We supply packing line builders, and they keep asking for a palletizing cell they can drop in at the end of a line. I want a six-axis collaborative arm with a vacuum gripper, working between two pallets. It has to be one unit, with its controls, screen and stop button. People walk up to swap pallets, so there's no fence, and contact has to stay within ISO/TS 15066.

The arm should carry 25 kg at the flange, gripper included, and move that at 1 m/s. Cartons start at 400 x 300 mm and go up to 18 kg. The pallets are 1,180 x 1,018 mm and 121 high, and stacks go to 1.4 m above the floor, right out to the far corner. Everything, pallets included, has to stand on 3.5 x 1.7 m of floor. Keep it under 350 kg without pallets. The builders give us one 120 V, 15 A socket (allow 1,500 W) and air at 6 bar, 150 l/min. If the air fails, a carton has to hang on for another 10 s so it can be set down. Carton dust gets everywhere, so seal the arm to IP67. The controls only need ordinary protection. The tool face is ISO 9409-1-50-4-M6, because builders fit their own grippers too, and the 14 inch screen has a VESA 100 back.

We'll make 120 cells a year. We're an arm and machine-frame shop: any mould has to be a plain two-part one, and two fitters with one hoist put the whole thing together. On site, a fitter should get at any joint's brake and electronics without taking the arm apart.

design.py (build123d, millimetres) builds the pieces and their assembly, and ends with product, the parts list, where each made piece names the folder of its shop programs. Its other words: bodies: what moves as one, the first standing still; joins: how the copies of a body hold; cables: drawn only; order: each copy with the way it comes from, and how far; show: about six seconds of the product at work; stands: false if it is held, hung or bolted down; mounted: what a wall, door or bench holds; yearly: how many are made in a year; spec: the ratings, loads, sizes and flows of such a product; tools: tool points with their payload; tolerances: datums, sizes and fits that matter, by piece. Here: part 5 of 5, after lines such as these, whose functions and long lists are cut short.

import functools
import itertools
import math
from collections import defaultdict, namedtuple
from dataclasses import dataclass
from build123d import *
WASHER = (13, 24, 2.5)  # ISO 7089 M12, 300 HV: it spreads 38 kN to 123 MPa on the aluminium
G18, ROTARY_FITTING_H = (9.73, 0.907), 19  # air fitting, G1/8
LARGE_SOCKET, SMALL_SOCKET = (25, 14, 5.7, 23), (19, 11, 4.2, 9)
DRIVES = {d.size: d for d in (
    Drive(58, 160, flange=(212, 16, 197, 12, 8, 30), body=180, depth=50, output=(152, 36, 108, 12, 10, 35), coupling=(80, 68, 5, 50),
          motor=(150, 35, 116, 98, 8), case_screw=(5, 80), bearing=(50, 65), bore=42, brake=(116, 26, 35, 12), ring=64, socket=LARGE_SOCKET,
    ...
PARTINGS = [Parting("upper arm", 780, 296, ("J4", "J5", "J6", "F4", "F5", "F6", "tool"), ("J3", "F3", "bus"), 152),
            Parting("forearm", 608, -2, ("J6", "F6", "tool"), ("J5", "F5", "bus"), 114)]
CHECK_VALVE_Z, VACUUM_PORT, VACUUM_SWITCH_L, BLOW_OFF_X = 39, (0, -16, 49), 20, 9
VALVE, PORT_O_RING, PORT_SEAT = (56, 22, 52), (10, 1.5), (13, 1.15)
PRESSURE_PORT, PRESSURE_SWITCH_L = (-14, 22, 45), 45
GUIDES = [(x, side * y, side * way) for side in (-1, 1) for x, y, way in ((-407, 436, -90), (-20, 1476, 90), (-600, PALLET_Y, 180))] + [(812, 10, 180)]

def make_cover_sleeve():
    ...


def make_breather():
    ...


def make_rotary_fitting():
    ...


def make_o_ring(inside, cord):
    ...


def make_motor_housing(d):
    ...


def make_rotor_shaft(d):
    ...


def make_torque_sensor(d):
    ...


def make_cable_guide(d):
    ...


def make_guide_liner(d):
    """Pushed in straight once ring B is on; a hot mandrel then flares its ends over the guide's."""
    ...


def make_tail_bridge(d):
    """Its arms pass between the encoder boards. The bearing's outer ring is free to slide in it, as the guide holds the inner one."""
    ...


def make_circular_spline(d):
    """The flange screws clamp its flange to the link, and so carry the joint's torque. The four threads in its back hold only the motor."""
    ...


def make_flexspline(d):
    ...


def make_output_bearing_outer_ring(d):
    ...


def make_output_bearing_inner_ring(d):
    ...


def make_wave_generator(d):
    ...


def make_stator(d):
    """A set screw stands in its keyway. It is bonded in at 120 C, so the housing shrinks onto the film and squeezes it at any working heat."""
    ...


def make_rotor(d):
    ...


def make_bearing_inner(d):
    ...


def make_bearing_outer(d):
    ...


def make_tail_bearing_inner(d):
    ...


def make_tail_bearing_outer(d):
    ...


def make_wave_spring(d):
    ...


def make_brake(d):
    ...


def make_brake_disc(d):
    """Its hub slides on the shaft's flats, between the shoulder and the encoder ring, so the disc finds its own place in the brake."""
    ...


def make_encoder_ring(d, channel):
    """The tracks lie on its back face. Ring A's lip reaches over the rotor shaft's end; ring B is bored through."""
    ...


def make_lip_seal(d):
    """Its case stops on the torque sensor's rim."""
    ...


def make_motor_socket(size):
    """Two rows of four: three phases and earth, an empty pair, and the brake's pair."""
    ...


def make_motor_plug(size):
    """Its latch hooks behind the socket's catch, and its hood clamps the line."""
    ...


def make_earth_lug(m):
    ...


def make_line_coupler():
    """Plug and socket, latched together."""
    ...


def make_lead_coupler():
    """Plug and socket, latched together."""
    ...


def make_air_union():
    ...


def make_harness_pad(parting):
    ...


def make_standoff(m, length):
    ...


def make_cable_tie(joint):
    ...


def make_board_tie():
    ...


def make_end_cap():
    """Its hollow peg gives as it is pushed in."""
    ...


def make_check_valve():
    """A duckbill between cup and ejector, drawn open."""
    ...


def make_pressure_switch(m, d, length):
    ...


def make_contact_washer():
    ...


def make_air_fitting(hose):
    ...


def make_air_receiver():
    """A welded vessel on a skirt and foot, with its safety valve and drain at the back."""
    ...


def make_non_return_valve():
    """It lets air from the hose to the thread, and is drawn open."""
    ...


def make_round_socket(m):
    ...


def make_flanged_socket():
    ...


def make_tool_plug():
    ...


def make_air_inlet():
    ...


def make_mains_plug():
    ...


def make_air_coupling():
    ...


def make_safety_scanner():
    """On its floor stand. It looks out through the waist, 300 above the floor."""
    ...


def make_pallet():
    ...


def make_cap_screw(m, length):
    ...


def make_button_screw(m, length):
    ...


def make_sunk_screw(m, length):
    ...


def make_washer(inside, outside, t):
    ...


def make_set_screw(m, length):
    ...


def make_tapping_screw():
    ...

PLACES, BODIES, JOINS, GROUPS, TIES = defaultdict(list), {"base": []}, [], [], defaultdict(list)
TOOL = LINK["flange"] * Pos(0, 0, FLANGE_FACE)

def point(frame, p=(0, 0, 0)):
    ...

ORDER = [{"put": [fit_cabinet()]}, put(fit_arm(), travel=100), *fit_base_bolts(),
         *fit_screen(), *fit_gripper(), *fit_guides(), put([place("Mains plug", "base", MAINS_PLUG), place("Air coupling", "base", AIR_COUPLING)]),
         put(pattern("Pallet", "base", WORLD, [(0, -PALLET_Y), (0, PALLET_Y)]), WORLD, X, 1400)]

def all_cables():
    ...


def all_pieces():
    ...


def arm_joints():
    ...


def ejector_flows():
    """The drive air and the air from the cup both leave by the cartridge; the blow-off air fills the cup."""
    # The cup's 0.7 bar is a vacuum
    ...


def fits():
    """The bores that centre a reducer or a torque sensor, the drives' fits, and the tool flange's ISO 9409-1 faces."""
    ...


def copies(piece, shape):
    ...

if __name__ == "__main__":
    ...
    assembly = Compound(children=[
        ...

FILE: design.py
        *copies("Safety scanner", make_safety_scanner()),  # Safety scanner
        *copies("Mains plug", make_mains_plug()),  # Mains plug
        *copies("Air coupling", make_air_coupling()),  # Air coupling
        *copies("Pallet", make_pallet()),  # Pallet
        *copies("Motor housing 58", make_motor_housing(DRIVES[58])),  # Motor housing 58
        *copies("Stator 58", make_stator(DRIVES[58])),  # Stator 58
        *copies("Wave spring 58", make_wave_spring(DRIVES[58])),  # Wave spring 58
        *copies("Bearing outer ring 58", make_bearing_outer(DRIVES[58])),  # Bearing outer ring 58
        *copies("Brake 58", make_brake(DRIVES[58])),  # Brake 58
        *copies("Wave generator 58", make_wave_generator(DRIVES[58])),  # Wave generator 58
        *copies("Rotor shaft 58", make_rotor_shaft(DRIVES[58])),  # Rotor shaft 58
        *copies("Rotor 58", make_rotor(DRIVES[58])),  # Rotor 58
        *copies("Bearing inner ring 58", make_bearing_inner(DRIVES[58])),  # Bearing inner ring 58
        *copies("Brake disc 58", make_brake_disc(DRIVES[58])),  # Brake disc 58
        *copies("Encoder ring 58", make_encoder_ring(DRIVES[58], 0)),  # Encoder ring 58
        *copies("Output bearing outer ring 58", make_output_bearing_outer_ring(DRIVES[58])),  # Output bearing outer ring 58
        *copies("Circular spline 58", make_circular_spline(DRIVES[58])),  # Circular spline 58
        *copies("Output bearing inner ring 58", make_output_bearing_inner_ring(DRIVES[58])),  # Output bearing inner ring 58
        *copies("Flexspline 58", make_flexspline(DRIVES[58])),  # Flexspline 58
        *copies("Motor housing 40", make_motor_housing(DRIVES[40])),  # Motor housing 40
        *copies("Stator 40", make_stator(DRIVES[40])),  # Stator 40
        *copies("Wave spring 40", make_wave_spring(DRIVES[40])),  # Wave spring 40
        *copies("Bearing outer ring 40", make_bearing_outer(DRIVES[40])),  # Bearing outer ring 40
        *copies("Brake 40", make_brake(DRIVES[40])),  # Brake 40
        *copies("Wave generator 40", make_wave_generator(DRIVES[40])),  # Wave generator 40
        *copies("Rotor shaft 40", make_rotor_shaft(DRIVES[40])),  # Rotor shaft 40
        *copies("Rotor 40", make_rotor(DRIVES[40])),  # Rotor 40
        *copies("Bearing inner ring 40", make_bearing_inner(DRIVES[40])),  # Bearing inner ring 40
        *copies("Brake disc 40", make_brake_disc(DRIVES[40])),  # Brake disc 40
        *copies("Encoder ring 40", make_encoder_ring(DRIVES[40], 0)),  # Encoder ring 40
        *copies("Output bearing outer ring 40", make_output_bearing_outer_ring(DRIVES[40])),  # Output bearing outer ring 40
        *copies("Circular spline 40", make_circular_spline(DRIVES[40])),  # Circular spline 40
        *copies("Output bearing inner ring 40", make_output_bearing_inner_ring(DRIVES[40])),  # Output bearing inner ring 40
        *copies("Flexspline 40", make_flexspline(DRIVES[40])),  # Flexspline 40
        *copies("Motor housing 32", make_motor_housing(DRIVES[32])),  # Motor housing 32
        *copies("Stator 32", make_stator(DRIVES[32])),  # Stator 32
        *copies("Wave spring 32", make_wave_spring(DRIVES[32])),  # Wave spring 32
        *copies("Bearing outer ring 32", make_bearing_outer(DRIVES[32])),  # Bearing outer ring 32
        *copies("Brake 32", make_brake(DRIVES[32])),  # Brake 32
        *copies("Wave generator 32", make_wave_generator(DRIVES[32])),  # Wave generator 32
        *copies("Rotor shaft 32", make_rotor_shaft(DRIVES[32])),  # Rotor shaft 32
        *copies("Rotor 32", make_rotor(DRIVES[32])),  # Rotor 32
        *copies("Bearing inner ring 32", make_bearing_inner(DRIVES[32])),  # Bearing inner ring 32
        *copies("Brake disc 32", make_brake_disc(DRIVES[32])),  # Brake disc 32
        *copies("Encoder ring 32", make_encoder_ring(DRIVES[32], 0)),  # Encoder ring 32
        *copies("Output bearing outer ring 32", make_output_bearing_outer_ring(DRIVES[32])),  # Output bearing outer ring 32
        *copies("Circular spline 32", make_circular_spline(DRIVES[32])),  # Circular spline 32
        *copies("Output bearing inner ring 32", make_output_bearing_inner_ring(DRIVES[32])),  # Output bearing inner ring 32
        *copies("Flexspline 32", make_flexspline(DRIVES[32])),  # Flexspline 32
        *copies("Motor housing 25", make_motor_housing(DRIVES[25])),  # Motor housing 25
        *copies("Stator 25", make_stator(DRIVES[25])),  # Stator 25
        *copies("Wave spring 25", make_wave_spring(DRIVES[25])),  # Wave spring 25
        *copies("Bearing outer ring 25", make_bearing_outer(DRIVES[25])),  # Bearing outer ring 25
        *copies("Brake 25", make_brake(DRIVES[25])),  # Brake 25
        *copies("Wave generator 25", make_wave_generator(DRIVES[25])),  # Wave generator 25
        *copies("Rotor shaft 25", make_rotor_shaft(DRIVES[25])),  # Rotor shaft 25
        *copies("Rotor 25", make_rotor(DRIVES[25])),  # Rotor 25
        *copies("Bearing inner ring 25", make_bearing_inner(DRIVES[25])),  # Bearing inner ring 25
        *copies("Brake disc 25", make_brake_disc(DRIVES[25])),  # Brake disc 25
        *copies("Encoder ring 25", make_encoder_ring(DRIVES[25], 0)),  # Encoder ring 25
        *copies("Output bearing outer ring 25", make_output_bearing_outer_ring(DRIVES[25])),  # Output bearing outer ring 25
        *copies("Circular spline 25", make_circular_spline(DRIVES[25])),  # Circular spline 25
        *copies("Output bearing inner ring 25", make_output_bearing_inner_ring(DRIVES[25])),  # Output bearing inner ring 25
        *copies("Flexspline 25", make_flexspline(DRIVES[25])),  # Flexspline 25
        *copies("Motor housing 20", make_motor_housing(DRIVES[20])),  # Motor housing 20
        *copies("Stator 20", make_stator(DRIVES[20])),  # Stator 20
        *copies("Wave spring 20", make_wave_spring(DRIVES[20])),  # Wave spring 20
        *copies("Bearing outer ring 20", make_bearing_outer(DRIVES[20])),  # Bearing outer ring 20
        *copies("Brake 20", make_brake(DRIVES[20])),  # Brake 20
        *copies("Wave generator 20", make_wave_generator(DRIVES[20])),  # Wave generator 20
        *copies("Rotor shaft 20", make_rotor_shaft(DRIVES[20])),  # Rotor shaft 20
        *copies("Rotor 20", make_rotor(DRIVES[20])),  # Rotor 20
        *copies("Bearing inner ring 20", make_bearing_inner(DRIVES[20])),  # Bearing inner ring 20
        *copies("Brake disc 20", make_brake_disc(DRIVES[20])),  # Brake disc 20
        *copies("Encoder ring 20", make_encoder_ring(DRIVES[20], 0)),  # Encoder ring 20
        *copies("Output bearing outer ring 20", make_output_bearing_outer_ring(DRIVES[20])),  # Output bearing outer ring 20
        *copies("Circular spline 20", make_circular_spline(DRIVES[20])),  # Circular spline 20
        *copies("Output bearing inner ring 20", make_output_bearing_inner_ring(DRIVES[20])),  # Output bearing inner ring 20
        *copies("Flexspline 20", make_flexspline(DRIVES[20])),  # Flexspline 20
        *copies("Torque sensor 58", make_torque_sensor(DRIVES[58])),  # Torque sensor 58
        *copies("Cable guide 58", make_cable_guide(DRIVES[58])),  # Cable guide 58
        *copies("Lip seal 58", make_lip_seal(DRIVES[58])),  # Lip seal 58
        *copies("Torque sensor 40", make_torque_sensor(DRIVES[40])),  # Torque sensor 40
        *copies("Cable guide 40", make_cable_guide(DRIVES[40])),  # Cable guide 40
        *copies("Lip seal 40", make_lip_seal(DRIVES[40])),  # Lip seal 40
        *copies("Torque sensor 32", make_torque_sensor(DRIVES[32])),  # Torque sensor 32
        *copies("Cable guide 32", make_cable_guide(DRIVES[32])),  # Cable guide 32
        *copies("Lip seal 32", make_lip_seal(DRIVES[32])),  # Lip seal 32
        *copies("Torque sensor 25", make_torque_sensor(DRIVES[25])),  # Torque sensor 25
        *copies("Cable guide 25", make_cable_guide(DRIVES[25])),  # Cable guide 25
        *copies("Lip seal 25", make_lip_seal(DRIVES[25])),  # Lip seal 25
        *copies("Torque sensor 20", make_torque_sensor(DRIVES[20])),  # Torque sensor 20
        *copies("Cable guide 20", make_cable_guide(DRIVES[20])),  # Cable guide 20
        *copies("Lip seal 20", make_lip_seal(DRIVES[20])),  # Lip seal 20
        *copies("Screw M6x12 with thread lock", make_cap_screw(6, 12)),  # Screw M6x12 with thread lock
        *copies("Sunk screw M12x40 with nylon patch", make_sunk_screw(12, 40)),  # Sunk screw M12x40 with nylon patch
        *copies("Button screw M8x16 with nylon patch", make_button_screw(8, 16)),  # Button screw M8x16 with nylon patch
        *copies("Screw M6x25 with thread lock", make_cap_screw(6, 25)),  # Screw M6x25 with thread lock
        *copies("Screw M8x60 with thread lock", make_cap_screw(8, 60)),  # Screw M8x60 with thread lock
        *copies("Button screw M6x12 with nylon patch", make_button_screw(6, 12)),  # Button screw M6x12 with nylon patch
        *copies("Screw M12x40 with thread lock", make_cap_screw(12, 40)),  # Screw M12x40 with thread lock
        *copies("Sunk screw M5x12 with nylon patch", make_sunk_screw(5, 12)),  # Sunk screw M5x12 with nylon patch
        *copies("Sunk screw M5x8 with nylon patch", make_sunk_screw(5, 8)),  # Sunk screw M5x8 with nylon patch
        *copies("Screw M8x30 with thread lock", make_cap_screw(8, 30)),  # Screw M8x30 with thread lock
        *copies("Screw M5x50 with thread lock", make_cap_screw(5, 50)),  # Screw M5x50 with thread lock
        *copies("Screw M5x80 with thread lock", make_cap_screw(5, 80)),  # Screw M5x80 with thread lock
        *copies("Screw M3x35 with thread lock", make_cap_screw(3, 35)),  # Screw M3x35 with thread lock
        *copies("Screw M3x6 with thread lock", make_cap_screw(3, 6)),  # Screw M3x6 with thread lock
        *copies("Screw M4x40 with thread lock", make_cap_screw(4, 40)),  # Screw M4x40 with thread lock
        *copies("Screw M4x70 with thread lock", make_cap_screw(4, 70)),  # Screw M4x70 with thread lock
        *copies("Screw M3x30 with thread lock", make_cap_screw(3, 30)),  # Screw M3x30 with thread lock
        *copies("Screw M4x25 with thread lock", make_cap_screw(4, 25)),  # Screw M4x25 with thread lock
        *copies("Screw M4x50 with thread lock", make_cap_screw(4, 50)),  # Screw M4x50 with thread lock
        *copies("Screw M3x25 with thread lock", make_cap_screw(3, 25)),  # Screw M3x25 with thread lock

        *copies("Screw M5x20 with thread lock", make_cap_screw(5, 20)),  # Screw M5x20 with thread lock
        *copies("Screw M3x50 with thread lock", make_cap_screw(3, 50)),  # Screw M3x50 with thread lock
        *copies("Screw M4x16 with thread lock", make_cap_screw(4, 16)),  # Screw M4x16 with thread lock
        *copies("Screw M3x20 with thread lock", make_cap_screw(3, 20)),  # Screw M3x20 with thread lock
        *copies("Screw M10x35 with thread lock", make_cap_screw(10, 35)),  # Screw M10x35 with thread lock
        *copies("Screw M6x20 with thread lock", make_cap_screw(6, 20)),  # Screw M6x20 with thread lock
        *copies("Screw M5x16 with thread lock", make_cap_screw(5, 16)),  # Screw M5x16 with thread lock
        *copies("Screw M4x14 with thread lock", make_cap_screw(4, 14)),  # Screw M4x14 with thread lock
        *copies("Screw M4x30 with thread lock", make_cap_screw(4, 30)),  # Screw M4x30 with thread lock
        *copies("Button screw M5x10 with nylon patch", make_button_screw(5, 10)),  # Button screw M5x10 with nylon patch
        *copies("Button screw M4x12 with nylon patch", make_button_screw(4, 12)),  # Button screw M4x12 with nylon patch
        *copies("Sealed screw M4x8 with thread lock", make_button_screw(4, 8)),  # Sealed screw M4x8 with thread lock
        *copies("Tapping screw", make_tapping_screw()),  # Tapping screw
        *copies("Cover screw M4x12 with nylon patch", make_cap_screw(4, 12)),  # Cover screw M4x12 with nylon patch
        *copies("Button screw M6x20 with nylon patch", make_button_screw(6, 20)),  # Button screw M6x20 with nylon patch
        *copies("Screw M6x40 with thread lock", make_cap_screw(6, 40)),  # Screw M6x40 with thread lock
        *copies("Pressure switch", make_pressure_switch(G18[0], 18, PRESSURE_SWITCH_L)),  # Pressure switch
        *copies("Washer M12", make_washer(*WASHER)),  # Washer M12
        *copies("Reducer O-ring 58", make_o_ring(*DRIVES[58].o_ring)),  # Reducer O-ring 58
        *copies("Set screw M4x6 with thread lock", make_set_screw(4, 6)),  # Set screw M4x6 with thread lock
        *copies("Earth lug M4", make_earth_lug(4)),  # Earth lug M4
        *copies("Earth screw M4x6 with nylon patch", make_cap_screw(4, 6)),  # Earth screw M4x6 with nylon patch
        *copies("Board cable tie", make_board_tie()),  # Board cable tie
        *copies("Set screw M3x5 with thread lock", make_set_screw(3, 5)),  # Set screw M3x5 with thread lock
        *copies("Output encoder ring 58", make_encoder_ring(DRIVES[58], 1)),  # Output encoder ring 58
        *copies("Standoff M3x22", make_standoff(3, 22)),  # Standoff M3x22
        *copies("Large motor socket", make_motor_socket(LARGE_SOCKET)),  # Large motor socket
        *copies("Large motor plug", make_motor_plug(LARGE_SOCKET)),  # Large motor plug
        *copies("Standoff M5x25", make_standoff(5, 25)),  # Standoff M5x25
        *copies("Reducer O-ring 40", make_o_ring(*DRIVES[40].o_ring)),  # Reducer O-ring 40
        *copies("Output encoder ring 40", make_encoder_ring(DRIVES[40], 1)),  # Output encoder ring 40
        *copies("Motor plug", make_motor_plug(SMALL_SOCKET)),  # Motor plug
        *copies("Reducer O-ring 32", make_o_ring(*DRIVES[32].o_ring)),  # Reducer O-ring 32
        *copies("Output encoder ring 32", make_encoder_ring(DRIVES[32], 1)),  # Output encoder ring 32
        *copies("Reducer O-ring 25", make_o_ring(*DRIVES[25].o_ring)),  # Reducer O-ring 25
        *copies("Earth lug M3", make_earth_lug(3)),  # Earth lug M3
        *copies("Earth screw M3x6 with nylon patch", make_cap_screw(3, 6)),  # Earth screw M3x6 with nylon patch
        *copies("Output encoder ring 25", make_encoder_ring(DRIVES[25], 1)),  # Output encoder ring 25
        *copies("Standoff M3x28", make_standoff(3, 28)),  # Standoff M3x28
        *copies("Reducer O-ring 20", make_o_ring(*DRIVES[20].o_ring)),  # Reducer O-ring 20
        *copies("Output encoder ring 20", make_encoder_ring(DRIVES[20], 1)),  # Output encoder ring 20
        *copies("J6 cable tie", make_cable_tie("J6")),  # J6 cable tie
        *copies("Rotary air fitting", make_rotary_fitting()),  # Rotary air fitting
        *copies("Air union", make_air_union()),  # Air union
        *copies("Line coupler", make_line_coupler()),  # Line coupler
        *copies("Flanged tool socket", make_flanged_socket()),  # Flanged tool socket
        *copies("Sealed screw M3x6 with thread lock", make_button_screw(3, 6)),  # Sealed screw M3x6 with thread lock
        *copies("Breather", make_breather()),  # Breather
        *copies("Contact washer", make_contact_washer()),  # Contact washer
        *copies("Earth screw M6x12 with nylon patch", make_cap_screw(6, 12)),  # Earth screw M6x12 with nylon patch
        *copies("Air inlet", make_air_inlet()),  # Air inlet
        *copies("Cover sleeve", make_cover_sleeve()),  # Cover sleeve
        *copies("Screw M12x50 with thread lock", make_cap_screw(12, 50)),  # Screw M12x50 with thread lock
        *copies("Ejector check valve", make_check_valve()),  # Ejector check valve
        *copies("Vacuum switch", make_pressure_switch(5, 9, VACUUM_SWITCH_L)),  # Vacuum switch
        *copies("Port O-ring", make_o_ring(*PORT_O_RING)),  # Port O-ring
        *copies("Tool plug", make_tool_plug()),  # Tool plug
        *copies("Standoff M3x15", make_standoff(3, 15)),  # Standoff M3x15
        *copies("Upper arm harness pad", make_harness_pad(PARTINGS[0])),  # Upper arm harness pad
        *copies("Forearm harness pad", make_harness_pad(PARTINGS[1])),  # Forearm harness pad
        *copies("Air fitting 8", make_air_fitting(8)),  # Air fitting 8
        *copies("Air fitting 10", make_air_fitting(10)),  # Air fitting 10
        *copies("End cap", make_end_cap()),  # End cap
        *copies("Air receiver", make_air_receiver()),  # Air receiver
        *copies("Non-return valve", make_non_return_valve()),  # Non-return valve
        *copies("Feedback socket", make_round_socket(12)),  # Feedback socket
        *copies("Lead coupler", make_lead_coupler()),  # Lead coupler
        *copies("Screw M3x8 with thread lock", make_cap_screw(3, 8)),  # Screw M3x8 with thread lock
        *copies("Screw M3x10 with thread lock", make_cap_screw(3, 10)),  # Screw M3x10 with thread lock
        *copies("Guide liner 58", make_guide_liner(DRIVES[58])),  # Guide liner 58
        *copies("Tail bridge 58", make_tail_bridge(DRIVES[58])),  # Tail bridge 58
        *copies("Guide liner 40", make_guide_liner(DRIVES[40])),  # Guide liner 40
        *copies("Tail bridge 40", make_tail_bridge(DRIVES[40])),  # Tail bridge 40
        *copies("Guide liner 32", make_guide_liner(DRIVES[32])),  # Guide liner 32
        *copies("Tail bridge 32", make_tail_bridge(DRIVES[32])),  # Tail bridge 32
        *copies("Guide liner 25", make_guide_liner(DRIVES[25])),  # Guide liner 25
        *copies("Tail bridge 25", make_tail_bridge(DRIVES[25])),  # Tail bridge 25
        *copies("Guide liner 20", make_guide_liner(DRIVES[20])),  # Guide liner 20
        *copies("Tail bridge 20", make_tail_bridge(DRIVES[20])),  # Tail bridge 20
        *copies("Tail bearing inner ring 35", make_tail_bearing_inner(DRIVES[58])),  # Tail bearing inner ring 35
        *copies("Tail bearing outer ring 35", make_tail_bearing_outer(DRIVES[58])),  # Tail bearing outer ring 35
        *copies("Tail bearing inner ring 30", make_tail_bearing_inner(DRIVES[40])),  # Tail bearing inner ring 30
        *copies("Tail bearing outer ring 30", make_tail_bearing_outer(DRIVES[40])),  # Tail bearing outer ring 30
        *copies("Tail bearing inner ring 25", make_tail_bearing_inner(DRIVES[32])),  # Tail bearing inner ring 25
        *copies("Tail bearing outer ring 25", make_tail_bearing_outer(DRIVES[32])),  # Tail bearing outer ring 25
        *copies("Tail bearing inner ring 17", make_tail_bearing_inner(DRIVES[25])),  # Tail bearing inner ring 17
        *copies("Tail bearing outer ring 17", make_tail_bearing_outer(DRIVES[25])),  # Tail bearing outer ring 17
    ])

product = {
    "name": "Collaborative palletizing robot arm cell",
    "yearly": 120,
    "pieces": all_pieces(),
    "bodies": BODIES,
    "joins": JOINS,
    # The ranges are the bare arm's. In the cell the controller's zones keep it off the cabinet, the floor and its own gripper
    **arm_joints(),
    "tools": [{"on": "Tool flange-1", "at": point(TOOL), "payload_kg": 25}],
    # Mains, 120 V 15 A: plug to the arm controller's switch and fuse, and from there to the power supply.
    # It holds the tool to 1 m/s with a full load, which takes 830 W at J2; the joints reach their full speeds with the arm drawn in.
    # Earth: the controller's terminal to the floor plate, from there a strap to each panel, the top cover, the hatch and the arm's base.
    # Each motor line's earth core is screwed to its motor housing, and a 1.5 mm2 lead through each joint bonds link to link.
    # Motor rail, 280 V DC: the controller's six amplifiers. Peak: 18 A at J1 and J2 (1.5 mm2), 8 A at J3 (0.75 mm2), 4.5 A at J4 to J6 (0.34 mm2).
    # One line a joint carries three phases, earth and the brake pair: loose, greased 600 V ETFE cores in a braided sleeve, drawn as one
    # Brakes, 24 V 3 A in all: the controller's brake outputs, through the same six lines.
    # Feedback, channel A, 24 V 0.1 A a joint: each amplifier has its own RS-485 pair to its drive's board A, through the feedback socket.
    # The amplifier's request latches the rotor's angle, and the answer with the even spokes' torque is back in 45 us, at 2.5 Mbit/s.
    # Safety bus, channel B, 24 V 0.5 A with RS-485: from the safety module through the six boards B, for the joints' own angles and the odd spokes.
    # Each line is terminated on its last board. The controller hands channel A to the safety module, and board A of J1 feeds the light board.
    # Tool port, 24 V with RS-485, fused at 1 A in the controller: a lead of its own by the main connector to both tool sockets, and so to the gripper valve with the six vacuum switches.
    # Control rail, 24 V 10 A: power supply to cell computer, touch screen and safety module, and from there to both scanners.
    # The safety module cuts the amplifiers and drops the brakes if A and B differ or fall silent, if force, speed or place pass their limits,
    # or if the stop button (two channels) opens. Scanners, pressure switch, reset button and pallet sensors are its other inputs.
    # Air, 6 bar, 150 l/min: coupling, air unit, non-return valve, receiver, air inlet, hollow shafts, rotary fitting, adapter, gripper valve, six ejectors.
    # Carton leaks, so the ejectors must run as long as a box hangs. The valve latches, and they do so through a stop or a power cut.
    # If the supply falls under 4.5 bar, the pressure switch starts the sounder and has the arm set its box down, in 5 s at most with nobody in reach; only then does the cell stop, and empty the receiver.
    # Slowed to 0.185 m/s for someone in reach, the arm covers 2.2 m in the receiver's 12 s.
    # The receiver's 7 l take 12 s to fall from 4.5 to 2 bar, at which the cups still hold twice the heaviest box.
    # The clips along the cabinet's frame are left out
    "cables": all_cables(),
    "order": GROUPS + ORDER,
    "show": [
        {"move": {"J1": -170, "J2": 15, "J3": 0, "J4": 0, "J5": -15, "J6": 0}, "seconds": 2.2},
        {"move": {"J2": 45, "J3": 10, "J5": -55}, "seconds": 0.8},
        {"move": {"J2": 20, "J3": -5, "J5": -15}, "seconds": 0.7},
        {"move": {"J1": -95, "J2": 50, "J3": 5, "J5": -55, "J6": -98}, "seconds": 1.2},
        {"move": {"J2": 76, "J3": 8, "J5": -84}, "seconds": 0.8},
        {"move": {"J2": 25, "J3": -15, "J4": 30, "J5": -10}, "seconds": 1},
        {"move": {"J1": 85, "J4": 0, "J6": 82}, "seconds": 2.3},
        {"move": {"J2": 76, "J3": 8, "J5": -84}, "seconds": 1},
        {"move": {"J2": 15, "J3": 0, "J5": -15}, "seconds": 0.9},
        {"move": {"J1": 0, "J2": 0, "J5": 0, "J6": 0}, "seconds": 1.2}],
    "stands": False,
    # Floor anchors, which aren't drawn, hold the plate, the guides and the scanners. The pallets aren't fastened: they only lie on the floor
    "mounted": ["Floor plate-1", *(f"Floor guide-{k + 1}" for k in range(len(GUIDES))), "Safety scanner-1", "Safety scanner-2", "Pallet-1", "Pallet-2"],
    # The arm's seals are laid out for IP67; the cabinet is vented. 1500 W is the most that the cell draws for longer than a second.
    "spec": {"grams": 321000, "volts": 120, "watts": 1500, "mates": [["Tool flange-1", "PCD 50"], ["Screen bracket-1", "VESA 100"]], "flows": ejector_flows()},
    "tolerances": fits(),
}
